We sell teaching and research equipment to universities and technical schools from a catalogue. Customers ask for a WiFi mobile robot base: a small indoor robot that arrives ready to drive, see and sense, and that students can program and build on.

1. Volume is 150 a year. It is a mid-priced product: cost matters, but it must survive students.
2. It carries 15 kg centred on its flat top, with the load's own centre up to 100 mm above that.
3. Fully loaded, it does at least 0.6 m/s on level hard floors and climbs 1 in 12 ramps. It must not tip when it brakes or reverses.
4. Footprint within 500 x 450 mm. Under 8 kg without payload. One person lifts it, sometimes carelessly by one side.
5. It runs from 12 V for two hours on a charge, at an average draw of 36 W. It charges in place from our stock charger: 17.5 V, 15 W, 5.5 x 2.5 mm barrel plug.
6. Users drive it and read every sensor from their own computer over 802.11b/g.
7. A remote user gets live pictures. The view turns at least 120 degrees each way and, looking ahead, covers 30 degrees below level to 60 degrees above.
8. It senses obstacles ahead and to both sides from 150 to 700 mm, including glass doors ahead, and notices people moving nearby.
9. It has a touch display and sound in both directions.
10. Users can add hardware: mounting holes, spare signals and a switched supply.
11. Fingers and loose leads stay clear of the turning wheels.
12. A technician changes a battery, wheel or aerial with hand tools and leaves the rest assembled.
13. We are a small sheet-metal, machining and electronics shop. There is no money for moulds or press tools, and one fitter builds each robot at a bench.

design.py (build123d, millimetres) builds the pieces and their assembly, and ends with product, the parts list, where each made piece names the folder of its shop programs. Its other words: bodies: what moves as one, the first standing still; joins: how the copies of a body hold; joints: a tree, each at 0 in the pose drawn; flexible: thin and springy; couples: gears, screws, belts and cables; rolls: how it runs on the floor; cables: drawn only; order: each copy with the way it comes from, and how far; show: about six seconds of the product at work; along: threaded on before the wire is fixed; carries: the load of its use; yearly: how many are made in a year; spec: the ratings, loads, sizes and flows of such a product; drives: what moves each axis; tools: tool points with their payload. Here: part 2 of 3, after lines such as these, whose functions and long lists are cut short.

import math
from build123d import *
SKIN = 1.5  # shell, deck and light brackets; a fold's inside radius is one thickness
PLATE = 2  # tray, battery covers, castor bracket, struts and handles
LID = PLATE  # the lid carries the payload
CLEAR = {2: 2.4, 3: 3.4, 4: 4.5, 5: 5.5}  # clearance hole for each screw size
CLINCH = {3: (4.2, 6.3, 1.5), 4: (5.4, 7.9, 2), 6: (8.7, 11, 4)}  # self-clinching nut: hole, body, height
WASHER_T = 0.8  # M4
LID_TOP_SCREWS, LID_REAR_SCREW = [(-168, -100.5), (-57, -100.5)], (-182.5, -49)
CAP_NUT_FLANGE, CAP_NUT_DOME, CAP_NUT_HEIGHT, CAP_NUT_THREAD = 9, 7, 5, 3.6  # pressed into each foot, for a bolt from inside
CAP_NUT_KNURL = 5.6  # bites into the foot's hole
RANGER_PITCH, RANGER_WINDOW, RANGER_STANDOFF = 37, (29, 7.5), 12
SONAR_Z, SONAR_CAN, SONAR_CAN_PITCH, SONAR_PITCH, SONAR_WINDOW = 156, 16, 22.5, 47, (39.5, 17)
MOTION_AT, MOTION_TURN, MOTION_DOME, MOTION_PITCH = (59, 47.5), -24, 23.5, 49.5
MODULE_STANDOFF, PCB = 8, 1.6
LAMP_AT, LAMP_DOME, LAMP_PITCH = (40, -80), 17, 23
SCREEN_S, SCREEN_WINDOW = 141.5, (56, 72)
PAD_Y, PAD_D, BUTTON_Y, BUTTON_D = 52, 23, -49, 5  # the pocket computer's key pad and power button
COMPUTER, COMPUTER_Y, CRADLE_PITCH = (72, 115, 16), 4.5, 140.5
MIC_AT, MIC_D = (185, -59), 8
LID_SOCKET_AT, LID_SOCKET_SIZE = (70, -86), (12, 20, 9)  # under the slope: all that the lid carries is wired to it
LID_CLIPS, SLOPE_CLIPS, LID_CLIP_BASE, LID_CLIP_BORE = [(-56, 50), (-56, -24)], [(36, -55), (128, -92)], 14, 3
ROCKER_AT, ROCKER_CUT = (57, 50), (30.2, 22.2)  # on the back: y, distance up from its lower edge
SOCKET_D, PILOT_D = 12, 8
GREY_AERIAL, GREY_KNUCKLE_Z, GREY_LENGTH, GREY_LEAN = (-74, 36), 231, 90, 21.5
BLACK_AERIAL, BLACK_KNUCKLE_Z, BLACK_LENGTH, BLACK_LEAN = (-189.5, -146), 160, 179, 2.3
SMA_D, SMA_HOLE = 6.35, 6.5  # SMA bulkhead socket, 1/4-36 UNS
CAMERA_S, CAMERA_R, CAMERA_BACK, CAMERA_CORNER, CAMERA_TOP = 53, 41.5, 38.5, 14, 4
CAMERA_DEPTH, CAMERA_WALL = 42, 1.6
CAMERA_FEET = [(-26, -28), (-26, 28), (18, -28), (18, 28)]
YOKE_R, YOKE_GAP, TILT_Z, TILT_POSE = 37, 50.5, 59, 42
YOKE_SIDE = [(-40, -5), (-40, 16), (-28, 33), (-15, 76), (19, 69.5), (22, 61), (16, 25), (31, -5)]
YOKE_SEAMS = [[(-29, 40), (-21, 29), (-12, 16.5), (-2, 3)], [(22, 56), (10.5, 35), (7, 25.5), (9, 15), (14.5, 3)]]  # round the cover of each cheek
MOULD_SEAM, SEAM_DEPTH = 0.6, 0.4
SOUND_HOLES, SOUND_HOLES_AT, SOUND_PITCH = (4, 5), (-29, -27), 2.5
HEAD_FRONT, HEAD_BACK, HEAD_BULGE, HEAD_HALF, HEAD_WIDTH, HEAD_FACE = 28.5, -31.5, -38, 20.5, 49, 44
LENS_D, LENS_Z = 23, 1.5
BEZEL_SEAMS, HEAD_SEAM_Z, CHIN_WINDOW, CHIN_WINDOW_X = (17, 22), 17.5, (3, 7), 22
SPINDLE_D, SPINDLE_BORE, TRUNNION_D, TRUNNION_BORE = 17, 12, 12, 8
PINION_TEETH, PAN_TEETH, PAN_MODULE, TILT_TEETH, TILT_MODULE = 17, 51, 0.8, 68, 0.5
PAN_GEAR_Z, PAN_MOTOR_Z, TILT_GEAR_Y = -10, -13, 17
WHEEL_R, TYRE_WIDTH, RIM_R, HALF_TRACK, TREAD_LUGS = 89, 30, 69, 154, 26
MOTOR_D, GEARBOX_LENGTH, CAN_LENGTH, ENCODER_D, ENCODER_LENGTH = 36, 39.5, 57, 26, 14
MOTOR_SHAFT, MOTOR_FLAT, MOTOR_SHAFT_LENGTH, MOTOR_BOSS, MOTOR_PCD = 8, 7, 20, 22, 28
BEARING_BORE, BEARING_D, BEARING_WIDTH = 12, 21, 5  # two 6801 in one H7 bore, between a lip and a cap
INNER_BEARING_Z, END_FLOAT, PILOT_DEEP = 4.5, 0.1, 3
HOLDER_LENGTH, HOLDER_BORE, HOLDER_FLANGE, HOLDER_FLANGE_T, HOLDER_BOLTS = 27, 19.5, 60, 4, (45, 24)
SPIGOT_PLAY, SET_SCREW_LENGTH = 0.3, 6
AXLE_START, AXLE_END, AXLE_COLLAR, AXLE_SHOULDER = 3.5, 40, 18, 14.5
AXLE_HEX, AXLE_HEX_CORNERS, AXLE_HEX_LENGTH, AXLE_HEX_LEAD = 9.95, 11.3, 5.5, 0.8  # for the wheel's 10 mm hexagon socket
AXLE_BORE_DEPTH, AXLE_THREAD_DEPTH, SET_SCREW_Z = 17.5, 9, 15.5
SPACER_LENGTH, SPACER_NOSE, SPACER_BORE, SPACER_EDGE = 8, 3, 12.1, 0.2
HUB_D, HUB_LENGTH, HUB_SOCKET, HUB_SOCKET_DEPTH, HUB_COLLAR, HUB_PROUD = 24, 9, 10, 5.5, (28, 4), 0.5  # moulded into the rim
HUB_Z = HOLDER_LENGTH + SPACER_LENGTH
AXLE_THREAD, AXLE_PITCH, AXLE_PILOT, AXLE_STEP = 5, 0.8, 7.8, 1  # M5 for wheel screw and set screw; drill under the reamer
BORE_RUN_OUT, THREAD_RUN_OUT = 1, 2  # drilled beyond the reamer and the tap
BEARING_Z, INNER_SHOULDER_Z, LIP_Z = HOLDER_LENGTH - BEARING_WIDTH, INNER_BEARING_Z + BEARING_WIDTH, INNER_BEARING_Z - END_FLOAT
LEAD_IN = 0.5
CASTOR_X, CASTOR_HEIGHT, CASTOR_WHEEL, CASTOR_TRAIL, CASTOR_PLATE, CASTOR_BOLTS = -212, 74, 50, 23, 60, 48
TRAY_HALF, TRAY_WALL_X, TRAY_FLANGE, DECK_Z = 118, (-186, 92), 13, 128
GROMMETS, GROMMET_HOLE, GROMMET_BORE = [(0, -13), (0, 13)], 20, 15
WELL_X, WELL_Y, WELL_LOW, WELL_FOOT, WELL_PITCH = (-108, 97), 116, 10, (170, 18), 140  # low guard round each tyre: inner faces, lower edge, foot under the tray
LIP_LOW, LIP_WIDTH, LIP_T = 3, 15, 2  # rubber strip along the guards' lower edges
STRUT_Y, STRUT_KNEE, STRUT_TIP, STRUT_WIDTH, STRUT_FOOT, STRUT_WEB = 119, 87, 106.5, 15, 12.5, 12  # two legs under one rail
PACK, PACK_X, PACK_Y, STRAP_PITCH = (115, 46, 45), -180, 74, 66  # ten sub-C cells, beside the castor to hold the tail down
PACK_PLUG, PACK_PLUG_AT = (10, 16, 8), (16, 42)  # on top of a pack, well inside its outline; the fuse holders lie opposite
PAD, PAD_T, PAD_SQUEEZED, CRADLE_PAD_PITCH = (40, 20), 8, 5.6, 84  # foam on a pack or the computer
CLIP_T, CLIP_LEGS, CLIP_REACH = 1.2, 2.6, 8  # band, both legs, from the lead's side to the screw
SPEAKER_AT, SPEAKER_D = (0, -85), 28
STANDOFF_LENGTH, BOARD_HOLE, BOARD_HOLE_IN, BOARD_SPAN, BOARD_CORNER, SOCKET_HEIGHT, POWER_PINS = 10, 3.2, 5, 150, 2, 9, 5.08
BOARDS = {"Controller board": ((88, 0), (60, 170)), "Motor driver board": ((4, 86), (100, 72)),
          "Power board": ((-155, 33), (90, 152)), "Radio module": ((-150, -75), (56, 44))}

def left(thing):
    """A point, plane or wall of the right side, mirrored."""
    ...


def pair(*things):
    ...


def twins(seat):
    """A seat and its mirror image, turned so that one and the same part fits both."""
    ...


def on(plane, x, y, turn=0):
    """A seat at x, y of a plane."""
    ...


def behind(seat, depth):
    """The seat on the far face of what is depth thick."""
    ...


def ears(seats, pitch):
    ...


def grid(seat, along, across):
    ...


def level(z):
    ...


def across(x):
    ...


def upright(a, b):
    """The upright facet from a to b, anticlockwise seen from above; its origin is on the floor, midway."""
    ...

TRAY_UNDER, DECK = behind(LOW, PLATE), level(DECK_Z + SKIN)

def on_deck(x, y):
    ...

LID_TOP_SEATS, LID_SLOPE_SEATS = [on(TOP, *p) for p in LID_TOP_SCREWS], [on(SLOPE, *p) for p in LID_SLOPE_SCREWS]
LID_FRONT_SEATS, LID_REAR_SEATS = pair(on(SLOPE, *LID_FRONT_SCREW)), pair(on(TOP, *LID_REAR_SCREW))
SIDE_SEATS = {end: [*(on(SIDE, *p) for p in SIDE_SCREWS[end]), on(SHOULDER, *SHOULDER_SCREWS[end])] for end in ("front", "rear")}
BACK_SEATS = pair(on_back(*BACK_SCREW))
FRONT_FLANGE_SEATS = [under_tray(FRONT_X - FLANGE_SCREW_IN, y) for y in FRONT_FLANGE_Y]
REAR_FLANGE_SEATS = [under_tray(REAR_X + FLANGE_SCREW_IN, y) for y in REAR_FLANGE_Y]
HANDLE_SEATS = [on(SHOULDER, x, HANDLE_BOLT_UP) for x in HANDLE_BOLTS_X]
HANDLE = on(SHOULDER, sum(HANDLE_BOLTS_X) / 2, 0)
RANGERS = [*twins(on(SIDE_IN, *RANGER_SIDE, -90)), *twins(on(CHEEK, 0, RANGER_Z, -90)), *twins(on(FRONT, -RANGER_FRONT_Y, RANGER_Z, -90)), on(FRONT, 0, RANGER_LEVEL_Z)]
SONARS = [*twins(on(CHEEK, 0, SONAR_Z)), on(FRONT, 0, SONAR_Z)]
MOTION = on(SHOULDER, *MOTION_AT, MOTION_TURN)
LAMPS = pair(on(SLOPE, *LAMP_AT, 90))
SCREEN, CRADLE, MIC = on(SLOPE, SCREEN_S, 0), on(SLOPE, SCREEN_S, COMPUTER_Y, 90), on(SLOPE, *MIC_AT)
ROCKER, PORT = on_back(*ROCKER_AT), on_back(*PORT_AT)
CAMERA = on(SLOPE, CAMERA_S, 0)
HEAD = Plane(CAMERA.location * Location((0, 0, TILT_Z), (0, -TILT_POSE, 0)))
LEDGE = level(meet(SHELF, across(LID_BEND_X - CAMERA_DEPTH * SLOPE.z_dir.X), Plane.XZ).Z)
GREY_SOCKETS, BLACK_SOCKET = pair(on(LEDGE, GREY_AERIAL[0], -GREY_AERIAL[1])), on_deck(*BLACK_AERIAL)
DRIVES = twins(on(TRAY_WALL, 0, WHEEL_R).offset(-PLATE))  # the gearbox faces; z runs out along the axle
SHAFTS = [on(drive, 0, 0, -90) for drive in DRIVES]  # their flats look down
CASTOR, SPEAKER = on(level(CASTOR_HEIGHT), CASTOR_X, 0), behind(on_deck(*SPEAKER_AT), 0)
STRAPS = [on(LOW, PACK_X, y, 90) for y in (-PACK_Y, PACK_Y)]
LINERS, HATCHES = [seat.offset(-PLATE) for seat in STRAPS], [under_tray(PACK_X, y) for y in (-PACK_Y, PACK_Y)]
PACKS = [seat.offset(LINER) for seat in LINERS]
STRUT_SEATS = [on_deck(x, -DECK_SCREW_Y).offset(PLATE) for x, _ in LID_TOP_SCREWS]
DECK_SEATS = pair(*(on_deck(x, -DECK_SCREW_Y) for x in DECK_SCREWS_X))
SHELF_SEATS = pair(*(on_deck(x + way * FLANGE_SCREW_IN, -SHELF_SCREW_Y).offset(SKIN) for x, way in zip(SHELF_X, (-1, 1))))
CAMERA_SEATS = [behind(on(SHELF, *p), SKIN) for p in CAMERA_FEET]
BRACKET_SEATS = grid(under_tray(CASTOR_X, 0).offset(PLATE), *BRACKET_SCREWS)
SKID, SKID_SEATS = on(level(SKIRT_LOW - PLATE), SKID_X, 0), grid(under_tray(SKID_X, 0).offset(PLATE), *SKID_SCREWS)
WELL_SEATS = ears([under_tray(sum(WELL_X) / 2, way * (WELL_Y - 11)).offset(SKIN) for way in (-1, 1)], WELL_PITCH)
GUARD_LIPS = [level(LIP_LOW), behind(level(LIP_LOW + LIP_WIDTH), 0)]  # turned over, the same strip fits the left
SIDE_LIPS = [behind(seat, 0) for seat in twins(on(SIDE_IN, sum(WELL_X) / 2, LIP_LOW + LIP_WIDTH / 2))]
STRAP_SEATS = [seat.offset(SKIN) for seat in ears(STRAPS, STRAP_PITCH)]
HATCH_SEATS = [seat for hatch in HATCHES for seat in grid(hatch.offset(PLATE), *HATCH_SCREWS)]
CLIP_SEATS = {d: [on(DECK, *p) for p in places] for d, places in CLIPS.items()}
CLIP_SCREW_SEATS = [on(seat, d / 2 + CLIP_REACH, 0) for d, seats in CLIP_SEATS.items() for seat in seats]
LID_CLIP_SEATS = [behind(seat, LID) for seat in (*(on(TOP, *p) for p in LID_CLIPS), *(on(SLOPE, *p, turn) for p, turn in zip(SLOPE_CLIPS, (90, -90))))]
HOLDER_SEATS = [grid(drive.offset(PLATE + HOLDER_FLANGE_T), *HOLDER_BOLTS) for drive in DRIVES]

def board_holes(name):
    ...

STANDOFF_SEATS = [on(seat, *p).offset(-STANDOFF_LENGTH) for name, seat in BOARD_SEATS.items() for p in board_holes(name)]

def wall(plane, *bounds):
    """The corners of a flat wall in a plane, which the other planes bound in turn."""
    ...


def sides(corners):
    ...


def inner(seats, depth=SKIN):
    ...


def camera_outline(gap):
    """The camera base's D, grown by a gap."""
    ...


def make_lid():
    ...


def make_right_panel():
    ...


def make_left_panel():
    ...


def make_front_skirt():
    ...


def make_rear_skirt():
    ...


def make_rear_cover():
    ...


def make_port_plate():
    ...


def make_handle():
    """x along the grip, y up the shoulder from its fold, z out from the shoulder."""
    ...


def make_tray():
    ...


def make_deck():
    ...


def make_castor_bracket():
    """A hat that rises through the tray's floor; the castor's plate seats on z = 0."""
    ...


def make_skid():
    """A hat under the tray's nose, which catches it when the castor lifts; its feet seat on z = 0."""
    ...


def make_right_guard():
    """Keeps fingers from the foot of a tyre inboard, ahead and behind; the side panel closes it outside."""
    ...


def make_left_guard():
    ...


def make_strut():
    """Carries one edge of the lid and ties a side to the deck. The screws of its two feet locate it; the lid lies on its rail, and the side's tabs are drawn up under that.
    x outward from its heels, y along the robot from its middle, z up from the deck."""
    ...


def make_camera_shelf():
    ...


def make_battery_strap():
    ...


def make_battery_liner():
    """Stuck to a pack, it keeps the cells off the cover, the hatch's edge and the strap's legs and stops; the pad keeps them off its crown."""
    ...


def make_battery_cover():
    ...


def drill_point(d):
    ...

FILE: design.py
def make_axle():
    """The hub adapter: on the motor's shaft by a set screw, between two bearings, and with a short hexagon that drives the wheel."""
    c, back, step, core = LEAD_IN, INNER_SHOULDER_Z + AXLE_STEP, BEARING_Z - AXLE_STEP, AXLE_THREAD - AXLE_PITCH
    bore, thread = AXLE_START + AXLE_BORE_DEPTH, AXLE_END - AXLE_THREAD_DEPTH
    neck, corner = AXLE_END - AXLE_HEX_LENGTH, AXLE_HEX_CORNERS / 2
    with BuildPart() as axle:
        with BuildSketch(Plane.XZ):
            Polygon((MOTOR_SHAFT / 2 + c, AXLE_START), (BEARING_BORE / 2 - c, AXLE_START), (BEARING_BORE / 2, AXLE_START + c), (BEARING_BORE / 2, INNER_SHOULDER_Z),
                    (AXLE_SHOULDER / 2, INNER_SHOULDER_Z), (AXLE_SHOULDER / 2, back), (AXLE_COLLAR / 2 - c, back), (AXLE_COLLAR / 2, back + c), (AXLE_COLLAR / 2, step - c), (AXLE_COLLAR / 2 - c, step),
                    (AXLE_SHOULDER / 2, step), (AXLE_SHOULDER / 2, BEARING_Z), (BEARING_BORE / 2, BEARING_Z), (BEARING_BORE / 2, neck - c), (corner, neck),
                    (corner, AXLE_END - AXLE_HEX_LEAD), (corner - AXLE_HEX_LEAD, AXLE_END),
                    (AXLE_THREAD / 2, AXLE_END), (AXLE_THREAD / 2, thread), (core / 2, thread), (core / 2, thread - THREAD_RUN_OUT), (0, thread - THREAD_RUN_OUT - drill_point(core)),
                    (0, bore + BORE_RUN_OUT + drill_point(AXLE_PILOT)), (AXLE_PILOT / 2, bore + BORE_RUN_OUT), (AXLE_PILOT / 2, bore), (MOTOR_SHAFT / 2, bore),
                    (MOTOR_SHAFT / 2, AXLE_START + c), align=None)
        revolve(axis=Axis.Z)
        with BuildSketch(level(neck)):
            Circle(BEARING_BORE)
            RegularPolygon(AXLE_HEX / 2, 6, major_radius=False, rotation=30, mode=Mode.SUBTRACT)
        extrude(amount=AXLE_HEX_LENGTH, mode=Mode.SUBTRACT)
        with BuildSketch(on(Plane.YZ, 0, SET_SCREW_Z)):
            Circle(AXLE_THREAD / 2)
        extrude(amount=AXLE_COLLAR, mode=Mode.SUBTRACT)
    return axle.part


def make_wheel_spacer():
    """The wheel's screw clamps hub, spacer and the outer bearing's inner ring against the axle's shoulder: metal on metal throughout."""
    r, nose, flange, e = SPACER_BORE / 2, AXLE_SHOULDER / 2, AXLE_COLLAR / 2, SPACER_EDGE
    with BuildPart() as spacer:
        with BuildSketch(Plane.XZ):
            Polygon((r + e, 0), (nose, 0), (nose, SPACER_NOSE), (flange - e, SPACER_NOSE), (flange, SPACER_NOSE + e), (flange, SPACER_LENGTH - e), (flange - e, SPACER_LENGTH),
                    (r + e, SPACER_LENGTH), (r, SPACER_LENGTH - e), (r, e), align=None)
        revolve(axis=Axis.Z)
    return spacer.part


def bare_board(name):
    with BuildPart() as board:
        with BuildSketch():
            RectangleRounded(*BOARDS[name][1], BOARD_CORNER)
            with Locations(*board_holes(name)):
                Circle(BOARD_HOLE / 2, mode=Mode.SUBTRACT)
        extrude(amount=PCB)
    return board.part


def make_controller_board():
    return bare_board("Controller board")


def make_motor_driver_board():
    return bare_board("Motor driver board")


def make_power_board():
    return bare_board("Power board")


# ======== Bought: wheels

UP, DOWN = (Align.CENTER, Align.CENTER, Align.MIN), (Align.CENTER, Align.CENTER, Align.MAX)
WHEEL_Z = HALF_TRACK - TRAY_HALF + PLATE  # the wheel's middle, out from the gearbox's face


def make_tyre():
    half = TYRE_WIDTH / 2
    with BuildPart() as tyre:
        with BuildSketch(Plane.XZ):
            with BuildLine():
                Polyline((WHEEL_R - 11, -half), (RIM_R, 1 - half), (RIM_R, half - 1), (WHEEL_R - 11, half))
                ThreePointArc((WHEEL_R - 11, half), (WHEEL_R - 3, half - 4), (WHEEL_R, 3))
                Line((WHEEL_R, 3), (WHEEL_R, -3))
                ThreePointArc((WHEEL_R, -3), (WHEEL_R - 3, 4 - half), (WHEEL_R - 11, -half))
            make_face()
        revolve(axis=Axis.Z)
        for way in (-1, 1):  # staggered lugs
            with Locations(Location((0, 0, way * 10), (0, 0, way * 90 / TREAD_LUGS))), PolarLocations(WHEEL_R, TREAD_LUGS):
                with Locations(Location((0, 0, 0), (0, -way * 28, 0))):
                    Box(9, 5, 17, mode=Mode.SUBTRACT)
    return tyre.part


def hub_blank():
    """The outside of the wheel's metal hub, with the hexagon collar that the rim is moulded round."""
    flats, height = HUB_COLLAR
    with BuildPart() as blank:
        with Locations((0, 0, HUB_Z - WHEEL_Z)):
            Cylinder(HUB_D / 2, HUB_LENGTH, align=UP)
        with BuildSketch(level(HUB_Z - WHEEL_Z + HUB_LENGTH / 2)):
            RegularPolygon(flats / 2, 6, major_radius=False)
        extrude(amount=height / 2, both=True)
    return blank.part


def make_wheel_hub():
    seat = level(HUB_Z - WHEEL_Z)
    with BuildPart() as hub:
        add(hub_blank())
        with BuildSketch(seat):
            RegularPolygon(HUB_SOCKET / 2, 6, major_radius=False, rotation=30)
        extrude(amount=HUB_SOCKET_DEPTH, mode=Mode.SUBTRACT)
        with Locations(behind(seat, 0)):
            CounterSinkHole(CLEAR[AXLE_THREAD] / 2, HUB_SOCKET / 2 + LEAD_IN, counter_sink_angle=90)
    return hub.part


def make_rim():
    half, web, boss = TYRE_WIDTH / 2 - 1, HUB_Z - WHEEL_Z + HUB_PROUD, HUB_Z - WHEEL_Z + HUB_LENGTH - HUB_PROUD
    with BuildPart() as rim:
        with BuildSketch(Plane.XZ):
            Polygon((0, web), (RIM_R - 14, web), (RIM_R - 2, 3 - half), (RIM_R - 2, -half), (RIM_R, -half),
                    (RIM_R, half), (RIM_R - 2, half), (RIM_R - 4, half - 5), (RIM_R - 14, 0), (22, 0), (18.5, boss), (0, boss), align=None)
        revolve(axis=Axis.Z)
        with PolarLocations(38, 5):
            Hole(11)
        add(hub_blank(), mode=Mode.SUBTRACT)
    return rim.part


# ======== Bought: the camera

def gear_outline(module, teeth, bore):  # flanks as three straights
    """Involute teeth of 20 degrees with backlash, one of them on +x."""
    pitch, angle = module * teeth / 2, math.radians(20)
    base, involute = pitch * math.cos(angle), lambda a: math.tan(a) - a
    half = lambda r: (math.pi / 2 - 0.08) / teeth + involute(angle) - involute(math.acos(min(base / r, 1)))
    flank = [(r, half(r)) for r in (pitch - 1.25 * module, pitch - 0.45 * module, pitch + 0.25 * module, pitch + module)]
    tooth = [(r, -a) for r, a in flank] + flank[::-1]
    with BuildSketch(mode=Mode.PRIVATE) as outline:
        Polygon(*[(r * math.cos(a + k * math.tau / teeth), r * math.sin(a + k * math.tau / teeth)) for k in range(teeth) for r, a in tooth], align=None)
        if bore:
            Circle(bore / 2, mode=Mode.SUBTRACT)
    return outline.sketch


PAN_CENTRES, TILT_CENTRES = PAN_MODULE * (PAN_TEETH + PINION_TEETH) / 2, TILT_MODULE * (TILT_TEETH + PINION_TEETH) / 2
PAN_CAN_X, PAN_EARS, CAMERA_BOARD_Z = PAN_CENTRES - 7, 31, 7 - CAMERA_DEPTH
PAN_BEARING_Z, PAN_BEARING_D = -2, 26  # 6803


def make_camera_base():
    with BuildPart() as base:
        with BuildSketch(level(2 - CAMERA_DEPTH)):
            add(camera_outline(0))
        extrude(amount=CAMERA_DEPTH - 2 + CAMERA_TOP)
        fillet(base.edges().group_by(Axis.Z)[-1], 3.5)
        with BuildSketch(level(2 - CAMERA_DEPTH)):
            add(camera_outline(-CAMERA_WALL))
        extrude(amount=CAMERA_DEPTH - 2 + CAMERA_TOP - 2.5, mode=Mode.SUBTRACT)
        with Locations((0, 0, PAN_BEARING_Z - 1)):  # seat of the pan bearing
            Cylinder(PAN_BEARING_D / 2 + 2, CAMERA_TOP - PAN_BEARING_Z, align=UP)
            Cylinder(PAN_BEARING_D / 2 - 1, CAMERA_DEPTH, align=UP, mode=Mode.SUBTRACT)
        with Locations((0, 0, PAN_BEARING_Z)):
            Cylinder(PAN_BEARING_D / 2, CAMERA_DEPTH, align=UP, mode=Mode.SUBTRACT)
        with Locations((PAN_CAN_X, 0, PAN_MOTOR_Z)), GridLocations(0, PAN_EARS, 1, 2):  # posts for the pan motor
            Cylinder(2.5, CAMERA_TOP - 2 - PAN_MOTOR_Z, align=UP)
        with Locations((*SOUND_HOLES_AT, CAMERA_TOP)), GridLocations(SOUND_PITCH, SOUND_PITCH, *SOUND_HOLES):
            Hole(0.5, 3)
    return base.part


def make_camera_floor():
    with BuildPart() as floor:
        with BuildSketch(level(-CAMERA_DEPTH)):
            add(camera_outline(0))
            with Locations((-8, 0)):
                RectangleRounded(48, 32, 4, mode=Mode.SUBTRACT)
        extrude(amount=2)
        with Locations(*[(x, y, -CAMERA_DEPTH) for x, y in CAMERA_FEET]):
            Cylinder(3.5, CAMERA_BOARD_Z + CAMERA_DEPTH, align=UP)
            Cylinder(1.5, 6, align=UP, mode=Mode.SUBTRACT)  # M3 brass inserts, drawn as part of the floor
    return floor.part


def make_camera_board():
    with BuildPart() as board:
        with BuildSketch(level(CAMERA_BOARD_Z)):
            add(camera_outline(-4))
        extrude(amount=1.2)
        with Locations((-22, -16, CAMERA_BOARD_Z + 1.2), (-22, 16, CAMERA_BOARD_Z + 1.2)):  # video processor and radio
            Box(20, 20, 2.5, align=UP)
        with Locations((-26, -9, CAMERA_BOARD_Z), (-26, 9, CAMERA_BOARD_Z), (6, 0, CAMERA_BOARD_Z)):  # two aerial sockets, supply and sound
            Box(7, 7, 5, align=DOWN)
    return board.part


def make_pan_motor():
    with BuildPart() as motor:
        with Locations((PAN_CAN_X, 0, PAN_MOTOR_Z)):
            Cylinder(12, 19, align=DOWN)
        with BuildSketch(on(level(PAN_MOTOR_Z), PAN_CAN_X, 0, 90)):
            SlotCenterToCenter(PAN_EARS, 6)
        extrude(amount=-0.8)
        with Locations((PAN_CENTRES, 0, PAN_MOTOR_Z)):
            Hole(2.55, 6)
    return motor.part


def make_pan_pinion():
    with BuildPart() as pinion:
        with BuildSketch(level(PAN_GEAR_Z)):
            add(gear_outline(PAN_MODULE, PINION_TEETH, 0))
        extrude(amount=5)
        with Locations((0, 0, PAN_GEAR_Z)):
            Cylinder(2.5, PAN_GEAR_Z - PAN_MOTOR_Z + 5.9, align=DOWN)
    return pinion.part


def make_pan_gear():
    with BuildPart() as gear:
        with BuildSketch(level(PAN_GEAR_Z)):
            add(gear_outline(PAN_MODULE, PAN_TEETH, SPINDLE_D))
        extrude(amount=5)
        with BuildSketch(level(PAN_GEAR_Z + 5)):
            Circle(SPINDLE_D / 2 + 1.4)
            Circle(SPINDLE_D / 2, mode=Mode.SUBTRACT)
        extrude(amount=PAN_BEARING_Z - PAN_GEAR_Z - 5)
    return gear.part


def inset(corners, by):
    """An anticlockwise outline, moved in on all sides."""
    edges = [upright(a, b).offset(-by) for a, b in sides(corners)]
    return [(p.X, p.Y) for p in wall(Plane.XY, *edges)]


def yoke_body(wall):
    """The turntable and its two cheeks, shrunk by a wall."""
    r, low = YOKE_R - wall, CAMERA_TOP + 0.3 + wall
    with BuildPart() as body:
        with BuildSketch(Plane.XZ):
            with BuildLine():
                Polyline((r - 0.5, 66 - wall / 2), (r - 12, 78 - wall), (0, 78 - wall), (0, low), (r, low))
                ThreePointArc((r, low), (r + 1, 35), (r - 0.5, 66 - wall / 2))
            make_face()
        revolve(axis=Axis.Z)
        with BuildSketch(Plane.XZ) as side:
            Polygon(*inset(YOKE_SIDE[::-1], wall), align=None)
            fillet(side.vertices().filter_by(lambda corner: corner.Y > TILT_Z), 7 - wall)
        extrude(amount=2 * YOKE_R, both=True, mode=Mode.INTERSECT)
        with BuildSketch(Plane.XZ):  # room for the head
            with Locations((0, TILT_Z)):
                Circle(1.5 - HEAD_BULGE + wall)
        extrude(amount=YOKE_GAP / 2 + wall, both=True, mode=Mode.SUBTRACT)
    return body.part


def yoke_seams():
    """The grooves where the cheeks' covers meet the yoke."""
    with BuildPart() as seams:
        with BuildSketch(Plane.XZ):
            for seam in YOKE_SEAMS:
                for a, b in zip(seam, seam[1:]):
                    SlotCenterPoint((Vector(a) + Vector(b)) / 2, b, MOULD_SEAM)
        extrude(amount=2 * YOKE_R, both=True)
        add(yoke_body(SEAM_DEPTH), mode=Mode.SUBTRACT)
        Box(4 * YOKE_R, YOKE_GAP + 2 * CAMERA_WALL, 4 * TILT_Z, mode=Mode.SUBTRACT)
    return seams.part


def make_camera_yoke():
    low = CAMERA_TOP + 0.3
    with BuildPart() as yoke:
        add(yoke_body(0))
        add(yoke_seams(), mode=Mode.SUBTRACT)
        with BuildSketch(Plane.XZ):  # the turntable's dome
            with BuildLine():
                Polyline((0, 19), (0, low), (YOKE_R - 0.5, low), (YOKE_R - 0.5, low + 1))
                ThreePointArc((YOKE_R - 0.5, low + 1), (20, 15.5), (0, 19))
            make_face()
        revolve(axis=Axis.Z)
        add(yoke_body(CAMERA_WALL), mode=Mode.SUBTRACT)
        with Locations((0, 0, low)):  # hollow spindle
            Cylinder(SPINDLE_D / 2, low - PAN_GEAR_Z, align=DOWN)
            Cylinder(SPINDLE_D / 2 + 1.4, low - PAN_BEARING_Z - BEARING_WIDTH, align=DOWN)
        with Locations((0, 0, low + CAMERA_WALL + 1)):
            Cylinder(SPINDLE_BORE / 2, CAMERA_DEPTH, align=DOWN, mode=Mode.SUBTRACT)
        cheeks = pair(Plane((0, -YOKE_GAP / 2, TILT_Z), z_dir=(0, 1, 0)))
        with BuildSketch(*cheeks):  # hollow trunnions
            Circle(TRUNNION_D / 2)
        extrude(amount=YOKE_GAP / 2 - TILT_GEAR_Y)
        with BuildSketch(*inner(cheeks, CAMERA_WALL + 1)):
            Circle(TRUNNION_BORE / 2)
        extrude(amount=YOKE_GAP / 2, mode=Mode.SUBTRACT)
    return yoke.part


def make_tilt_gear():
    with BuildPart() as gear:
        with BuildSketch():
            add(gear_outline(TILT_MODULE, TILT_TEETH, TRUNNION_D))
        extrude(amount=3)
    return gear.part


def head_body(wall):
    front, back, half, side = HEAD_FRONT - wall, HEAD_BACK + wall, HEAD_HALF - wall, HEAD_WIDTH / 2 - wall
    with BuildPart() as body:
        with BuildSketch(Plane.XZ):
            with BuildLine():
                ThreePointArc((front, half), (0, half + 1.5), (back, half))
                ThreePointArc((back, half), (HEAD_BULGE + wall, 0), (back, -half))
                ThreePointArc((back, -half), (0, -half - 1.5), (front, -half))
                Line((front, -half), (front, half))
            make_face()
        extrude(amount=side, both=True)
        with BuildSketch():
            with BuildLine():
                face = HEAD_FACE / 2 - wall
                Polyline((front - 1.5, face), (front - 11, side + 0.2), (2 * back, side + 0.2), (2 * back, -side - 0.2), (front - 11, -side - 0.2), (front - 1.5, -face))
                ThreePointArc((front - 1.5, -face), (front - 0.1, 0), (front - 1.5, face))
            make_face()
        extrude(amount=2 * half, both=True, mode=Mode.INTERSECT)
    return body.part


def head_seams():
    """The grooves of the front bezel and of the top cover in the head's sides, and the window under its chin."""
    with BuildPart() as seams:
        with BuildSketch(Plane.XZ):
            with Locations(*[(x, 0) for x in BEZEL_SEAMS]):
                Rectangle(MOULD_SEAM, 4 * HEAD_HALF)
            with Locations((BEZEL_SEAMS[0], HEAD_SEAM_Z)):
                Rectangle(2 * HEAD_WIDTH, MOULD_SEAM, align=(Align.MAX, Align.CENTER))
        extrude(amount=HEAD_WIDTH, both=True)
        Box(4 * HEAD_WIDTH, HEAD_FACE - 2 * CAMERA_WALL, 4 * HEAD_HALF, mode=Mode.SUBTRACT)
        with BuildSketch(on(Plane.XY, CHIN_WINDOW_X, 0)):
            RectangleRounded(*CHIN_WINDOW, 1)
        extrude(amount=-2 * HEAD_HALF)
        add(head_body(SEAM_DEPTH), mode=Mode.SUBTRACT)
    return seams.part


def make_camera_head():
    lens = on(across(HEAD_FRONT), 0, LENS_Z)
    with BuildPart() as head:
        add(head_body(0))
        fillet(head.edges(), 1.2)
        add(head_seams(), mode=Mode.SUBTRACT)
        add(head_body(CAMERA_WALL), mode=Mode.SUBTRACT)
        with Locations(lens.offset(-4)):
            Cylinder(LENS_D / 2 + 4, 2.5, align=UP)
            Cylinder(LENS_D / 2, 4, align=UP, mode=Mode.SUBTRACT)
        with Locations(lens.offset(-2.5)):
            Cone(LENS_D / 2, LENS_D / 2 + 3.5, 2.5, align=UP, mode=Mode.SUBTRACT)
        with BuildSketch(Plane.XZ):
            Circle(TRUNNION_D / 2 + 0.05)
        extrude(amount=HEAD_WIDTH, both=True, mode=Mode.SUBTRACT)
        with Locations((-TILT_CENTRES, TILT_GEAR_Y - 1.5, 0)):  # web that carries the tilt motor
            Box(14, 1.5, 2 * HEAD_HALF - 1)
            Cylinder(1.6, 2, rotation=(90, 0, 0), mode=Mode.SUBTRACT)
    return head.part


def make_lens():
    with BuildPart() as lens:
        with BuildSketch(Plane.XZ):
            with BuildLine():
                Polyline((0, 0), (0, -2), (LENS_D / 2, -2), (LENS_D / 2, 0), (LENS_D / 2 - 2, 0), (LENS_D / 2 - 3, -1))
                ThreePointArc((LENS_D / 2 - 3, -1), (LENS_D / 4, -0.45), (0, 0))
            make_face()
        revolve(axis=Axis.Z)
    return lens.part


def make_zoom_block():
    with BuildPart() as block:
        Cylinder(LENS_D / 2, 9, align=DOWN)
        with Locations((0, 0, -9)):
            Box(24, 24, 23, align=DOWN)
        with Locations((0, 0, -32)):  # light sensor's board
            Box(27, 27, 1.2, align=DOWN)
    return block.part


def make_tilt_motor():
    with BuildPart() as motor:
        Cylinder(7.5, 24, align=DOWN)
        Hole(1.55, 4)
    return motor.part


def make_tilt_pinion():
    with BuildPart() as pinion:
        with BuildSketch():
            add(gear_outline(TILT_MODULE, PINION_TEETH, 0))
        extrude(amount=3)
        Cylinder(1.5, 6.15, align=DOWN)
    return pinion.part


# ======== Bought: aerials

def whip(profile):
    """A sheathed whip on a knuckle at the origin; profile: (radius, height) up to its round tip."""
    (r0, _), (r1, top) = profile[0], profile[-1]
    with BuildPart() as part:
        with BuildSketch(Plane.XZ):
            with BuildLine():
                Polyline(*profile[:-1], (r1, top - r1))
                RadiusArc((r1, top - r1), (0, top), -r1)
                Line((0, top), (0, -r0))
                RadiusArc((0, -r0), (r0, 0), -r0)
            make_face()
        revolve(axis=Axis.Z)
    return part.part


def make_grey_whip():
    return whip([(4.3, 0), (4.3, 14), (3.7, GREY_LENGTH)])


def make_black_whip():
    return whip([(6, 0), (6.2, 20), (6.4, 96), (5.9, 104), (3.9, 128), (3.3, BLACK_LENGTH)])


def aerial_plug(length, knuckle):
    """The SMA plug under a whip's knuckle."""
    with BuildPart() as plug:
        with Locations((0, 0, -length)):
            Cylinder(knuckle + 0.7, length - 0.7 * knuckle, align=UP)
            Cylinder(SMA_D / 2, 7.5, align=UP, mode=Mode.SUBTRACT)
        Sphere(knuckle, mode=Mode.SUBTRACT)
    return plug.part


SMA_NUT = 2
GREY_PLUG, BLACK_PLUG = GREY_KNUCKLE_Z - LEDGE.origin.Z - SMA_NUT, BLACK_KNUCKLE_Z - DECK.origin.Z - SMA_NUT


def make_grey_plug():
    return aerial_plug(GREY_PLUG, 4.3)


def make_black_plug():
    return aerial_plug(BLACK_PLUG, 6)


def make_sma_socket():
    with BuildPart() as socket:
        Cylinder(SMA_D / 2, 9, align=UP)
        Cylinder(SMA_D / 2, SKIN, align=DOWN)
        with BuildSketch(level(-SKIN)):
            RegularPolygon(4, 6, major_radius=False)
        extrude(amount=-2)
        Cylinder(2, SMA_TAIL, align=DOWN)
    return socket.part


def make_sma_nut():
    return hexagon(8, SMA_NUT, SMA_D)


# ======== Bought: gearmotor, bearings, castor

SMA_TAIL, MOTOR_PLUG = 12, (0, ENCODER_D / 2 + 3, -GEARBOX_LENGTH - CAN_LENGTH - ENCODER_LENGTH / 2)


def make_gearbox():
    with BuildPart() as box:
        Cylinder(MOTOR_D / 2, GEARBOX_LENGTH, align=DOWN)
        chamfer(box.edges().filter_by(GeomType.CIRCLE), 0.4)
        with BuildSketch(level(-8), level(2 - GEARBOX_LENGTH)):  # joints of front cover, ring gear and motor flange
            Circle(MOTOR_D / 2)
            Circle(MOTOR_D / 2 - 0.4, mode=Mode.SUBTRACT)
        extrude(amount=0.5, mode=Mode.SUBTRACT)
        Cylinder(MOTOR_BOSS / 2 - 0.02, 2.5, align=UP)
        with PolarLocations(MOTOR_PCD / 2, 4, 45):
            Hole(1.5, 7)  # M3
        Hole(MOTOR_SHAFT / 2 + 0.05, 7.1)
    return box.part


def make_motor():
    with BuildPart() as motor:
        with Locations((0, 0, -GEARBOX_LENGTH)):
            Cylinder(MOTOR_D / 2 - 0.1, CAN_LENGTH, align=DOWN)
        fillet(motor.edges().group_by(Axis.Z)[0], 1)
    return motor.part


def make_encoder():
    with BuildPart() as encoder:
        with Locations((0, 0, -GEARBOX_LENGTH - CAN_LENGTH)):
            Cylinder(ENCODER_D / 2, ENCODER_LENGTH, align=DOWN)
        fillet(encoder.edges().group_by(Axis.Z)[0], 1.5)
        with Locations(MOTOR_PLUG):  # keyed socket for motor and encoder
            Box(15, 8, 6, align=(Align.CENTER, Align.MAX, Align.CENTER))
    return encoder.part


def make_motor_shaft():
    with BuildPart() as shaft:
        with Locations((0, 0, -7)):
            Cylinder(MOTOR_SHAFT / 2 - 0.015, MOTOR_SHAFT_LENGTH + 7, align=UP)
        chamfer(shaft.edges().group_by(Axis.Z)[-1], 0.4)
        with Locations((MOTOR_FLAT, 0, MOTOR_SHAFT_LENGTH)):
            Box(MOTOR_SHAFT, MOTOR_SHAFT, 15, align=DOWN, mode=Mode.SUBTRACT)
    return shaft.part


def ring(bore, outside, height):
    with BuildPart() as part:
        Cylinder(outside / 2, height, align=UP)
        Hole(bore / 2)
    return part.part


def make_inner_ring(bore=BEARING_BORE):
    return ring(bore, bore + 2.9, BEARING_WIDTH)


def make_outer_ring(bore=BEARING_BORE):
    with BuildPart() as outer:
        add(ring(bore + 3.1, bore + BEARING_D - BEARING_BORE, BEARING_WIDTH))
        chamfer(outer.edges().filter_by(GeomType.CIRCLE).group_by(SortBy.RADIUS)[-1], 0.3)
    return outer.part


CASTOR_AXLE = (-CASTOR_TRAIL, 0, CASTOR_WHEEL / 2 - CASTOR_HEIGHT)


def make_castor_plate():
    with BuildPart() as plate:
        with BuildSketch():
            RectangleRounded(CASTOR_PLATE, CASTOR_PLATE, 5)
            with GridLocations(CASTOR_BOLTS, CASTOR_BOLTS, 2, 2):
                Circle(3.1, mode=Mode.SUBTRACT)
        extrude(amount=-2)
        with Locations((0, 0, -2)):
            Cone(18.4, 14.4, 3.6, align=DOWN)  # upper ball race
            Cylinder(4, 10.4, align=DOWN)  # king pin, riveted under the fork
        with Locations((0, 0, -12.2)):
            Cone(3.6, 5.8, 1.8, align=DOWN)
    return plate.part


def make_castor_fork():
    crown, hub = -10, 25
    with BuildPart() as fork:
        with BuildSketch(Plane.YZ):
            with Locations((0, crown - CASTOR_HEIGHT)):
                RectangleRounded(hub + 4, 2 * CASTOR_HEIGHT, 5)
                RectangleRounded(hub, 2 * CASTOR_HEIGHT - 4, 3, mode=Mode.SUBTRACT)
        extrude(amount=CASTOR_WHEEL, both=True)
        with BuildSketch(Plane.XZ):
            Polygon((20, crown), (-20, crown), (-CASTOR_TRAIL - 8, CASTOR_AXLE[2] - 7), (6 - CASTOR_TRAIL, CASTOR_AXLE[2] - 8), (20, crown - 8), align=None)
        extrude(amount=hub, both=True, mode=Mode.INTERSECT)
        with Locations((0, 0, crown)):
            Cone(20, 18.4, 4.3, align=UP)  # lower ball race
            Hole(4.1, 5)
        with Locations(CASTOR_AXLE):
            Cylinder(3, hub + 13, rotation=(90, 0, 0))
        with BuildSketch(*pair(Plane(Vector(CASTOR_AXLE) + (0, hub / 2 + 2, 0), z_dir=(0, 1, 0)))):  # bolt head and nut
            RegularPolygon(4.8, 6, major_radius=False)
        extrude(amount=3.9)
    return fork.part


def make_castor_wheel():
    with BuildPart() as wheel:
        Cylinder(CASTOR_WHEEL / 2, 20)
        fillet(wheel.edges().filter_by(GeomType.CIRCLE), 3.2)
        with Locations((0, 0, 10), (0, 0, -10)):
            Cylinder(16.5, 12, mode=Mode.SUBTRACT)
        Cylinder(7.4, 24.6)
        Hole(3.1)
    return wheel.part


# ======== Bought: sensors and fittings; z = 0 is the outer face of their panel

RANGER_BACK, MODULE_BACK = -SKIN - RANGER_STANDOFF - 1.5, -SKIN - MODULE_STANDOFF - PCB
RANGER_PLUG, SONAR_PLUG, MOTION_PLUG = (0, 9.5, RANGER_BACK), (0, 4.5, MODULE_BACK - 6), (0, 8, MODULE_BACK - 6)
LAMP_FLANGE, LAMP_DEPTH, MIC_DEPTH = 4, 11, 7


def make_ranger():
    with BuildPart() as ranger:
        with BuildSketch(level(RANGER_BACK)):
            SlotCenterToCenter(RANGER_PITCH, 7.5)
            with GridLocations(RANGER_PITCH, 0, 2, 1):
                Circle(1.6, mode=Mode.SUBTRACT)
        extrude(amount=1.5)
        with Locations((0, 0, RANGER_BACK)):
            Box(29.5, 13, 7.2, align=UP)
            Box(29.5, 8.4, -RANGER_BACK - SKIN - 0.2, align=UP)
            Box(RANGER_WINDOW[0] - 1, RANGER_WINDOW[1] - 1, -RANGER_BACK - 0.5, align=UP)
        with Locations(RANGER_PLUG):
            Box(10, 6, 5, align=UP)
        with BuildSketch(level(-0.5)):  # emitter and detector
            with Locations((-10, 0)):
                Circle(2.6)
            with Locations((6, 0)):
                RectangleRounded(13, 5.2, 2)
        extrude(amount=-1, mode=Mode.SUBTRACT)
    return ranger.part


def module_board(length, width, middle, pitch, plug):
    with BuildPart() as board:
        with BuildSketch(level(MODULE_BACK)):
            with Locations((0, middle)):
                RectangleRounded(length, width, 1)
            with GridLocations(pitch, 0, 2, 1):
                Circle(1.1, mode=Mode.SUBTRACT)
        extrude(amount=PCB)
        with Locations(plug):
            Box(10, 5, MODULE_BACK - plug[2], align=UP)
        with Locations((0, middle - 5, MODULE_BACK)), GridLocations(16, 0, 2, 1):  # amplifiers
            Box(9, 4, 1.5, align=DOWN)
    return board.part


def make_sonar_board():
    return module_board(53, 30, -6, SONAR_PITCH, SONAR_PLUG)


def make_sonar_can():
    with BuildPart() as can:
        Cylinder(SONAR_CAN / 2, 11.5, align=UP)
        fillet(can.edges().group_by(Axis.Z)[-1], 0.6)
        with Locations((0, 0, 11.5)):
            Hole(SONAR_CAN / 2 - 1.6, 1.5)
    return can.part


def make_sonar_mesh():
    with BuildPart() as mesh:
        Cylinder(SONAR_CAN / 2 - 1.6, 0.8, align=UP)
    return mesh.part


def make_motion_board():
    return module_board(55, 26, 0, MOTION_PITCH, MOTION_PLUG)


def make_motion_dome():
    with BuildPart() as dome:
        with Locations((0, 0, -SKIN - 0.2)):
            Box(MOTION_DOME + 1, MOTION_DOME + 1, MODULE_STANDOFF - 0.2, align=DOWN)
        with Locations((0, 0, -SKIN)):
            Sphere(MOTION_DOME / 2, arc_size1=-2, align=None)
    return dome.part


def make_lamp():
    with BuildPart() as lamp:
        with BuildSketch(Plane.XZ):
            with BuildLine():
                Polyline((0, 5.5), (0, -LAMP_DEPTH), (LAMP_DOME / 2, -LAMP_DEPTH), (LAMP_DOME / 2, 0.5))
                RadiusArc((LAMP_DOME / 2, 0.5), (0, 5.5), -9.8)
            make_face()
        revolve(axis=Axis.Z)
        with BuildSketch(level(-LID)):
            SlotCenterToCenter(LAMP_PITCH, 7)
            with GridLocations(LAMP_PITCH, 0, 2, 1):
                Circle(1, mode=Mode.SUBTRACT)  # M2 brass inserts, drawn as part of the flange
        extrude(amount=-LAMP_FLANGE)
    return lamp.part


def make_microphone():
    r = MIC_D / 2
    with BuildPart() as mic:
        with BuildSketch(Plane.XZ):
            Polygon((0, -MIC_DEPTH), (r - 0.4, -MIC_DEPTH), (r + 0.7, -LID - 0.6), (r + 0.7, -LID), (r + 0.1, -LID), (r + 0.1, 0), (r + 0.7, 0), (r + 0.7, 1.5),
                    (r - 0.3, 3), (r - 1, 9), (r - 2, 10), (0, 10), align=None)
        revolve(axis=Axis.Z)
        with Locations((0, 0, 10)):
            Hole(1, 2)
    return mic.part


SCREEN_SINK = 3


def make_computer():
    with BuildPart() as computer:
        with BuildSketch(on(level(-LID), 0, COMPUTER_Y)):
            RectangleRounded(*COMPUTER[:2], 8)
        extrude(amount=-COMPUTER[2])
        fillet(computer.edges().group_by(Axis.Z)[0], 3)
        with BuildSketch(level(-LID)):
            Rectangle(SCREEN_WINDOW[0] - 1, SCREEN_WINDOW[1] - 1)
        extrude(amount=-SCREEN_SINK, mode=Mode.SUBTRACT)
        with Locations((0, PAD_Y, -LID)):
            Cylinder(4.8, 2, align=UP)
    return computer.part


def make_screen():
    with BuildPart() as screen:
        with Locations((0, 0, -LID - SCREEN_SINK)):
            Box(53, 70.5, 0.8, align=UP)  # 3.5 inch, 4:3
    return screen.part


def make_key_pad():
    with BuildPart() as pad:
        Cylinder(PAD_D / 2 - 0.9, 1.8, align=UP)
        fillet(pad.edges().group_by(Axis.Z)[-1], 0.8)
        CounterSinkHole(4.85, 4.9)
    return pad.part


def make_power_button():
    with BuildPart() as button:
        Cylinder(BUTTON_D / 2 - 0.8, 3.5, align=UP)
        fillet(button.edges().group_by(Axis.Z)[-1], 0.8)
    return button.part


ROCKER_PIVOT, ROCKER_TILT, ROCKER_TABS = 1.1, 8, -26


def make_switch_housing():
    length, width = ROCKER_CUT
    with BuildPart() as housing:
        with BuildSketch():
            RectangleRounded(32, 25, 1)
        extrude(amount=2 * ROCKER_PIVOT)
        Box(length - 0.3, width - 0.3, 17, align=DOWN)
        with BuildSketch(Plane.XZ):  # snap wedges
            end = length / 2
            Polygon((end - 0.2, -SKIN), (end - 0.2, -11), (end + 0.6, -SKIN - 0.6), (end + 0.6, -SKIN), align=None)
            mirror(about=Plane.YZ)
        extrude(amount=5, both=True)
        with Locations((0, 0, -5.7)):  # well for the rocker
            Box(length - 2.3, width - 1.7, 10, align=UP, mode=Mode.SUBTRACT)
        with Locations((0, 0, ROCKER_PIVOT)):
            Cylinder(0.65, width - 0.8, rotation=(90, 0, 0), mode=Mode.SUBTRACT)
        with Locations((5, 0, ROCKER_TABS)), GridLocations(10, 11, 2, 2):
            Box(0.8, 6.3, 9, align=UP)
    return housing.part


def make_switch_rocker():
    r = ROCKER_CUT[0] / 2 - 1.3
    with BuildPart() as rocker:
        with BuildSketch(Plane.XZ):
            Circle(r)
            Polygon((0, 3.6), (-r, 6.6), (-r, -2), (r, -2), (r, 6.6), align=None, mode=Mode.INTERSECT)
        extrude(amount=ROCKER_CUT[1] / 2 - 1, both=True)
        Cylinder(0.6, ROCKER_CUT[1] - 0.9, rotation=(90, 0, 0))
    return rocker.part


SOCKET_DEPTH, PILOT_DEPTH = 14, 18


def make_charge_socket():
    with BuildPart() as socket:
        Cylinder(6.9, 2, align=UP)
        chamfer(socket.edges().group_by(Axis.Z)[-1], 0.5)
        Cylinder(SOCKET_D / 2, SOCKET_DEPTH, align=DOWN)
        with BuildSketch(level(2)):  # for a 5.5 x 2.5 barrel plug
            Circle(3.15)
            Circle(1.2, mode=Mode.SUBTRACT)
        extrude(amount=-10, mode=Mode.SUBTRACT)
        with Locations((0, 0, -SOCKET_DEPTH)), GridLocations(0, 7, 1, 2):
            Box(2.2, 0.4, 4.5, align=DOWN)
    return socket.part


def make_charge_lamp():
    with BuildPart() as lamp:
        Cylinder(5, 1.5, align=UP)
        Cylinder(2.5, 2.5, align=UP)
        fillet(lamp.edges().group_by(Axis.Z)[-1], 0.9)
        Cylinder(PILOT_D / 2, PILOT_DEPTH, align=DOWN)
    return lamp.part


def make_speaker():
    r = SPEAKER_D / 2
    with BuildPart() as speaker:
        with BuildSketch(Plane.XZ):
            Polygon((r, 0), (r - 2, 0), (r - 2, -0.6), (5, -2), (0, -1), (0, -5), (6.8, -5), (6.8, -3.1), (11, -3.1), (r - 2, -1.1), (r, -1.1), align=None)
        revolve(axis=Axis.Z)
    return speaker.part


RADIO_PLUG, RADIO_COAX = (21, 0, PCB + 7), (-21, 0, PCB + 2)


def make_radio_module():
    with BuildPart() as radio:
        add(bare_board("Radio module"))
        with Locations((0, 0, PCB)):
            Box(30, 24, 3.5, align=UP)  # shield
        with Locations(RADIO_PLUG):
            Box(5, 14, 7, align=DOWN)
        with Locations(RADIO_COAX):
            Cylinder(1.5, 2, align=DOWN)
    return radio.part

def make_battery_pack():
    (length, width, height), (x, y) = PACK, PACK_PLUG_AT
    with BuildPart() as pack:
        with BuildSketch():
            with GridLocations(width / 2, length / 5, 2, 5):
                Circle(width / 4 - 0.05)
            Rectangle(width - 6, length - width / 2)
            Rectangle(width / 2, length - 6)
        extrude(amount=height)
        fillet(pack.edges().group_by(Axis.Z)[0], 1)
        with Locations((x, y, height), (-x, y, height), (-x, -y, height)):  # keyed plug: plus, thermistor, minus; a blade fuse in each pole
            Box(*PACK_PLUG, align=UP)
    return pack.part


def p_clip(d):
    """A band round a lead that runs along y, with both its legs toward +x."""
    t, screw, width = CLIP_T, d / 2 + CLIP_REACH, 10
    loop, knee, end = (d + t) / 2, 1 + t / 2, screw + width / 2
    lead_z, upper = loop + t / 2, CLIP_LEGS - t / 2
    fall = math.degrees(math.asin((lead_z - upper - knee) / (loop + knee)))
    knee_x = (loop + knee) * math.cos(math.radians(fall))
    with BuildPart() as clip:
        with BuildLine(Plane.XZ) as path:
            Line((end, t / 2), (0, t / 2))
            CenterArc((0, lead_z), loop, -90, -270 - fall)
            CenterArc((knee_x, upper + knee), knee, 180 - fall, 90 + fall)
            Line((knee_x, upper), (end, upper))
        with BuildSketch(on(across(end), 0, t / 2)):
            Rectangle(width, t)
        sweep(path=path.line)
        with Locations((screw, 0, CLIP_LEGS)):
            Hole(2.2, CLIP_LEGS)
        fillet(clip.edges().filter_by(Axis.Z).group_by(Axis.X)[-1], 4)
    return clip.part


def make_lid_socket():
    length, width, height = LID_SOCKET_SIZE
    with BuildPart() as socket:
        Box(length + 6, width + 2, 1, align=UP)  # self-adhesive foot
        Box(length, width, height, align=UP)
        with Locations((length / 2, 0, height)):  # latch
            Box(3, 5, 6, align=DOWN)
    return socket.part


def make_lid_clip():
    """A self-adhesive foot with a hook round a lead that runs along y."""
    with BuildPart() as clip:
        with BuildSketch(Plane.XZ):
            with Locations((0, CLIP_T + LID_CLIP_BORE / 2)):
                Circle(LID_CLIP_BORE / 2 + CLIP_T)
                Circle(LID_CLIP_BORE / 2, mode=Mode.SUBTRACT)
                Rectangle(LID_CLIP_BORE, LID_CLIP_BORE / 3, align=(Align.MIN, Align.CENTER), mode=Mode.SUBTRACT)
        extrude(amount=LID_CLIP_BASE / 4, both=True)
        with BuildSketch():
            RectangleRounded(LID_CLIP_BASE, LID_CLIP_BASE, 2)
        extrude(amount=CLIP_T - 0.2)
    return clip.part


def make_grommet():
    with BuildPart() as grommet:
        with Locations((0, 0, 1), (0, 0, -SKIN - 1)):
            Cylinder(GROMMET_HOLE / 2 + 2.5, 2)
        fillet(grommet.edges().filter_by(GeomType.CIRCLE), 0.8)
        Cylinder(GROMMET_HOLE / 2, SKIN, align=DOWN)
        Hole(GROMMET_BORE / 2)
        fillet(grommet.edges(Select.LAST).filter_by(GeomType.CIRCLE), 0.4)
    return grommet.part


def make_guard_lip():
    """A strip bent round the outside of a low guard."""
    x0, x1, y, tip, t = WELL_X[0] - SKIN, WELL_X[1] + SKIN, SKIN - WELL_Y, -186, LIP_T
    with BuildPart() as lip:
        with BuildSketch():
            Polygon((x0 - t, tip), (x0, tip), (x0, y), (x1, y), (x1, tip), (x1 + t, tip), (x1 + t, y + t), (x0 - t, y + t), align=None)
        extrude(amount=LIP_WIDTH)
    return lip.part


def make_side_lip():
    with BuildPart() as lip:
        with BuildSketch():
            Rectangle(WELL_X[1] - WELL_X[0] - 6, LIP_WIDTH)
        extrude(amount=LIP_T)
    return lip.part


# ======== Bought: fasteners

def pan_screw(d, length):
    head, high = {2: (4, 1.6), 3: (5.6, 2.4)}[d]
    with BuildPart() as screw:
        Cylinder(head / 2, high, align=UP)
        fillet(screw.edges().group_by(Axis.Z)[-1], 0.55 * high)
        Cylinder(d / 2, length, align=DOWN)
        with BuildSketch(level(high)):  # cross recess
            Rectangle(d, d / 5)
            Rectangle(d / 5, d)
        extrude(amount=-0.55 * high, mode=Mode.SUBTRACT)
    return screw.part


def button_screw(d, length):
    head, key = {4: (7.6, 2.5), 5: (9.5, 3), 6: (10.5, 4)}[d]
    with BuildPart() as screw:
        with BuildSketch(Plane.XZ):
            with BuildLine():
                Polyline((0.4 * d, 0.55 * d), (0, 0.55 * d), (0, -length), (d / 2, -length), (d / 2, 0), (head / 2, 0), (head / 2, 0.08 * d))
                RadiusArc((head / 2, 0.08 * d), (0.4 * d, 0.55 * d), -d)
            make_face()
        revolve(axis=Axis.Z)
        with BuildSketch(level(0.55 * d)):
            RegularPolygon(key / 2, 6, major_radius=False)
        extrude(amount=-0.35 * d, mode=Mode.SUBTRACT)
    return screw.part


def socket_screw(d, length, head=0):
    """A cap screw, or without a head a set screw."""
    with BuildPart() as screw:
        Cylinder(d / 2, length, align=DOWN)
        chamfer(screw.edges().group_by(Axis.Z)[0], 0.12 * d)
        if head:
            Cylinder(head / 2, d, align=UP)
        with BuildSketch(level(d if head else 0)):
            RegularPolygon(1.25, 6, major_radius=False)
        extrude(amount=-1.8, mode=Mode.SUBTRACT)
    return screw.part


def hexagon(flats, height, bore):
    with BuildPart() as nut:
        with BuildSketch():
            RegularPolygon(flats / 2, 6, major_radius=False)
            Circle(bore / 2, mode=Mode.SUBTRACT)
        extrude(amount=height)
    return nut.part


def hexagon_standoff(d, flats, length):
    with BuildPart() as standoff:
        Cylinder(0.59 * flats, length, align=UP)
        chamfer(standoff.edges().filter_by(GeomType.CIRCLE), 0.08 * flats)
        with BuildSketch():
            RegularPolygon(flats / 2, 6, major_radius=False, rotation=30)
        extrude(amount=length, mode=Mode.INTERSECT)
        Hole(d / 2)
    return standoff.part


def make_cap_nut():
    with BuildPart() as nut:
        Cylinder(CAP_NUT_DOME / 2, CAP_NUT_HEIGHT, align=UP)
        fillet(nut.edges().group_by(Axis.Z)[-1], 2.5)
        Cylinder(CAP_NUT_FLANGE / 2, 1, align=UP)
        Cylinder(CAP_NUT_KNURL / 2, 0.9, align=DOWN)
        with Locations((0, 0, CAP_NUT_THREAD)):
            Hole(2, CAP_NUT_HEIGHT)
    return nut.part


def clinch_nut(d):
    hole, body, height = CLINCH[d]
    with BuildPart() as nut:
        Cylinder(body / 2, height, align=UP)
        Cylinder(hole / 2, 0.9, align=DOWN)
        Hole(d / 2)
    return nut.part


# ======== Where the small parts sit: a piece and its seats, by what they do

def far(seats, depth):
    return [behind(seat, depth) for seat in seats]


def lifted(seats, height):
    return [seat.offset(height) for seat in seats]


SIDES = {"right": lambda seats: list(seats), "left": lambda seats: [left(seat) for seat in seats]}
RANGER_SEATS, SONAR_SEATS, LAMP_SEATS = ears(RANGERS, RANGER_PITCH), ears(SONARS, SONAR_PITCH), ears(LAMPS, LAMP_PITCH)
CRADLE_SEATS, CASTOR_SEATS = ears([CRADLE], CRADLE_PITCH), grid(CASTOR, CASTOR_BOLTS, CASTOR_BOLTS)
CANS = ears(lifted(SONARS, MODULE_BACK + PCB), SONAR_CAN_PITCH)
SEATS = {
    "tray holder nuts": ("Clinch nut M4", far(sum(HOLDER_SEATS, []), HOLDER_FLANGE_T + PLATE)),
    "tray nuts": ("Clinch nut M3", far(DECK_SEATS + STRAP_SEATS + WELL_SEATS, SKIN + PLATE) + far(BRACKET_SEATS + SKID_SEATS + HATCH_SEATS, 2 * PLATE) + far(pair(*STRUT_SEATS), SKIN + 2 * PLATE)),
    "bracket nuts": ("Clinch nut M6", lifted(CASTOR_SEATS, PLATE)),
    "deck nuts": ("Clinch nut M3", far(SHELF_SEATS, 2 * SKIN)),
    "clip nuts": ("Clinch nut M4", far(CLIP_SCREW_SEATS, SKIN)),
    "standoffs": ("Standoff", STANDOFF_SEATS),
    "front skirt nuts": ("Clinch nut M3", far(pair(*SIDE_SEATS["front"]), 2 * SKIN) + far(LID_FRONT_SEATS, LID + SKIN) + far(FRONT_FLANGE_SEATS, SKIN + PLATE)),
    "rear skirt nuts": ("Clinch nut M3", far(pair(*SIDE_SEATS["rear"][:-1]) + BACK_SEATS, 2 * SKIN) + far(REAR_FLANGE_SEATS, SKIN + PLATE)),
    "rear cover nuts": ("Clinch nut M3", far(pair(SIDE_SEATS["rear"][-1]), 2 * SKIN) + far(LID_REAR_SEATS, LID + SKIN)),
    "cradle nuts": ("Clinch nut M3", far(CRADLE_SEATS, LID + SKIN)),
    "bracket screws": ("Screw M3x6", BRACKET_SEATS),
    "skid screws": ("Screw M3x6", SKID_SEATS),
    "guard screws": ("Screw M3x6", WELL_SEATS),
    "castor screws": ("Screw M6x10", far(CASTOR_SEATS, 2)),
    "strap screws": ("Screw M3x6", STRAP_SEATS),
    "deck screws": ("Screw M3x6", DECK_SEATS),
    "hatch screws": ("Screw M3x6", HATCH_SEATS),
    "clip washers": ("Washer M4", lifted(CLIP_SCREW_SEATS, CLIP_LEGS)),
    "clip screws": ("Screw M4x8", lifted(CLIP_SCREW_SEATS, CLIP_LEGS + WASHER_T)),
    "strut screws": ("Screw M3x8", pair(*STRUT_SEATS)),
    "board screws": ("Screw M3x6", lifted(STANDOFF_SEATS, STANDOFF_LENGTH + PCB)),
    "camera screws": ("Screw M3x6", CAMERA_SEATS),
    "shelf screws": ("Screw M3x6", SHELF_SEATS),
    "skirt screws": ("Screw M3x6", FRONT_FLANGE_SEATS + REAR_FLANGE_SEATS),
    "back screws": ("Screw M3x6", BACK_SEATS),
    "cradle screws": ("Screw M3x6", CRADLE_SEATS),
    "lid screws": ("Screw M3x6", LID_FRONT_SEATS + LID_REAR_SEATS),
    "rangers": ("Ranger", RANGERS),
    "ranger standoffs": ("Hexagon standoff M3x12", far(RANGER_SEATS, SKIN)),
    "ranger screws": ("Screw M3x6", RANGER_SEATS),
    "ranger back screws": ("Screw M3x6", far(RANGER_SEATS, -RANGER_BACK)),
    "sonar boards": ("Sonar board", SONARS),
    "sonar cans": ("Sonar can", CANS),
    "sonar meshes": ("Sonar mesh", lifted(CANS, 10)),
    "sonar standoffs": ("Hexagon standoff M2x8", far(SONAR_SEATS, SKIN)),
    "sonar screws": ("Screw M2x5", SONAR_SEATS),
    "sonar back screws": ("Screw M2x5", far(SONAR_SEATS, -MODULE_BACK)),
    "lamp screws": ("Screw M2x5", LAMP_SEATS),
    "lid clips": ("Cable clip", LID_CLIP_SEATS),
    **{f"clips {d}": (f"P-clip {d}", seats) for d, seats in CLIP_SEATS.items()},
    "grommets": ("Grommet", [on_deck(*p) for p in GROMMETS]),
}
for (side, mirrored), drive, shaft, holder_seats in zip(SIDES.items(), DRIVES, SHAFTS, HOLDER_SEATS):
    handle_seats, motion_seats = mirrored(HANDLE_SEATS), mirrored(ears([MOTION], MOTION_PITCH))
    SEATS |= {
        f"{side} set screw": ("Set screw", [Plane(shaft.from_local_coords((MOTOR_FLAT - MOTOR_SHAFT / 2 + SET_SCREW_LENGTH, 0, SET_SCREW_Z)), z_dir=shaft.x_dir)]),
        f"{side} motor screws": ("Screw M3x35", grid(drive.offset(HOLDER_LENGTH + PLATE), *[MOTOR_PCD * math.sqrt(0.5)] * 2)),
        f"{side} holder screws": ("Screw M4x10", holder_seats),
        f"{side} wheel screw": ("Screw M5x10", [drive.offset(HUB_Z + HUB_LENGTH)]),
        f"{side} panel nuts": ("Clinch nut M3", far(mirrored(LID_TOP_SEATS), LID + PLATE + SKIN) + far(mirrored(LID_SLOPE_SEATS), LID + SKIN)),
        f"{side} panel screws": ("Screw M3x6", mirrored(SIDE_SEATS["front"] + SIDE_SEATS["rear"])),
        f"{side} top screws": ("Screw M3x8", mirrored(LID_TOP_SEATS)),
        f"{side} slope screws": ("Screw M3x6", mirrored(LID_SLOPE_SEATS)),
        f"{side} handle nuts": ("Cap nut M4", lifted(handle_seats, PLATE)),
        f"{side} handle bolts": ("Screw M4x6", far(handle_seats, SKIN)),
        f"{side} motion standoffs": ("Hexagon standoff M2x8", far(motion_seats, SKIN)),
        f"{side} motion screws": ("Screw M2x5", motion_seats),
        f"{side} motion back screws": ("Screw M2x5", far(motion_seats, -MODULE_BACK)),
    }
STRUTS = [on(DECK, sum(x for x, _ in LID_TOP_SCREWS) / 2, way * STRUT_Y, way * 90) for way in (-1, 1)]
MOTIONS = twins(MOTION)
CRADLE_SEAT = behind(CRADLE, LID)
PADS = lifted(lifted(PACKS, PACK[2]) + [on(seat, 0, 0, 90).offset(COMPUTER[2]) for seat in ears([CRADLE_SEAT], CRADLE_PAD_PITCH)], PAD_SQUEEZED - PAD_T)
KNUCKLES = [*(Vector(*GREY_AERIAL[:1], y, GREY_KNUCKLE_Z) for y in (-GREY_AERIAL[1], GREY_AERIAL[1])), Vector(*BLACK_AERIAL, BLACK_KNUCKLE_Z)]
LENS = Plane(HEAD.location * on(across(HEAD_FRONT - 2.5), 0, LENS_Z).location)
TILT_GEAR = Plane(HEAD.from_local_coords((0, TILT_GEAR_Y, 0)), -HEAD.x_dir, HEAD.y_dir)
TILT_PINION, PAN_PINION = on(TILT_GEAR, TILT_CENTRES, 0), on(CAMERA, PAN_CENTRES, 0)


def placed(piece, shape):
    """The copies of a small part, in the order of SEATS."""
    return [seat.location * shape for name, seats in SEATS.values() if name == piece for seat in seats]


def copies(seats, shape):
    return [seat.location * shape for seat in seats]


if __name__ == "__main__":
    bearings, sma = lifted(DRIVES, BEARING_Z) + lifted(DRIVES, INNER_BEARING_Z), [*GREY_SOCKETS, BLACK_SOCKET]
    grey_whip, grey_plug = make_grey_whip(), make_grey_plug()
    assembly = Compound(children=[
        Location() * make_tray(),  # Tray-1
        Location() * make_deck(),  # Deck-1
        Location() * make_lid(),  # Lid-1
        Location() * make_right_panel(),  # Right panel-1
        Location() * make_left_panel(),  # Left panel-1
        Location() * make_front_skirt(),  # Front skirt-1
        Location() * make_rear_skirt(),  # Rear skirt-1
        Location() * make_rear_cover(),  # Rear cover-1
        Location() * make_camera_shelf(),  # Camera shelf-1
        PORT.location * make_port_plate(),  # Port plate-1
        *copies(twins(HANDLE), make_handle()),  # Handle
        *copies(STRUTS, make_strut()),  # Strut
        CASTOR.location * make_castor_bracket(),  # Castor bracket-1
        SKID.location * make_skid(),  # Skid-1
        Location() * make_right_guard(),  # Right guard-1
        Location() * make_left_guard(),  # Left guard-1
        *copies(GUARD_LIPS, make_guard_lip()),  # Guard lip
        *copies(SIDE_LIPS, make_side_lip()),  # Side lip
        *copies(STRAPS, make_battery_strap()),  # Battery strap
        *copies(LINERS, make_battery_liner()),  # Battery liner
        *copies(HATCHES, make_battery_cover()),  # Battery cover
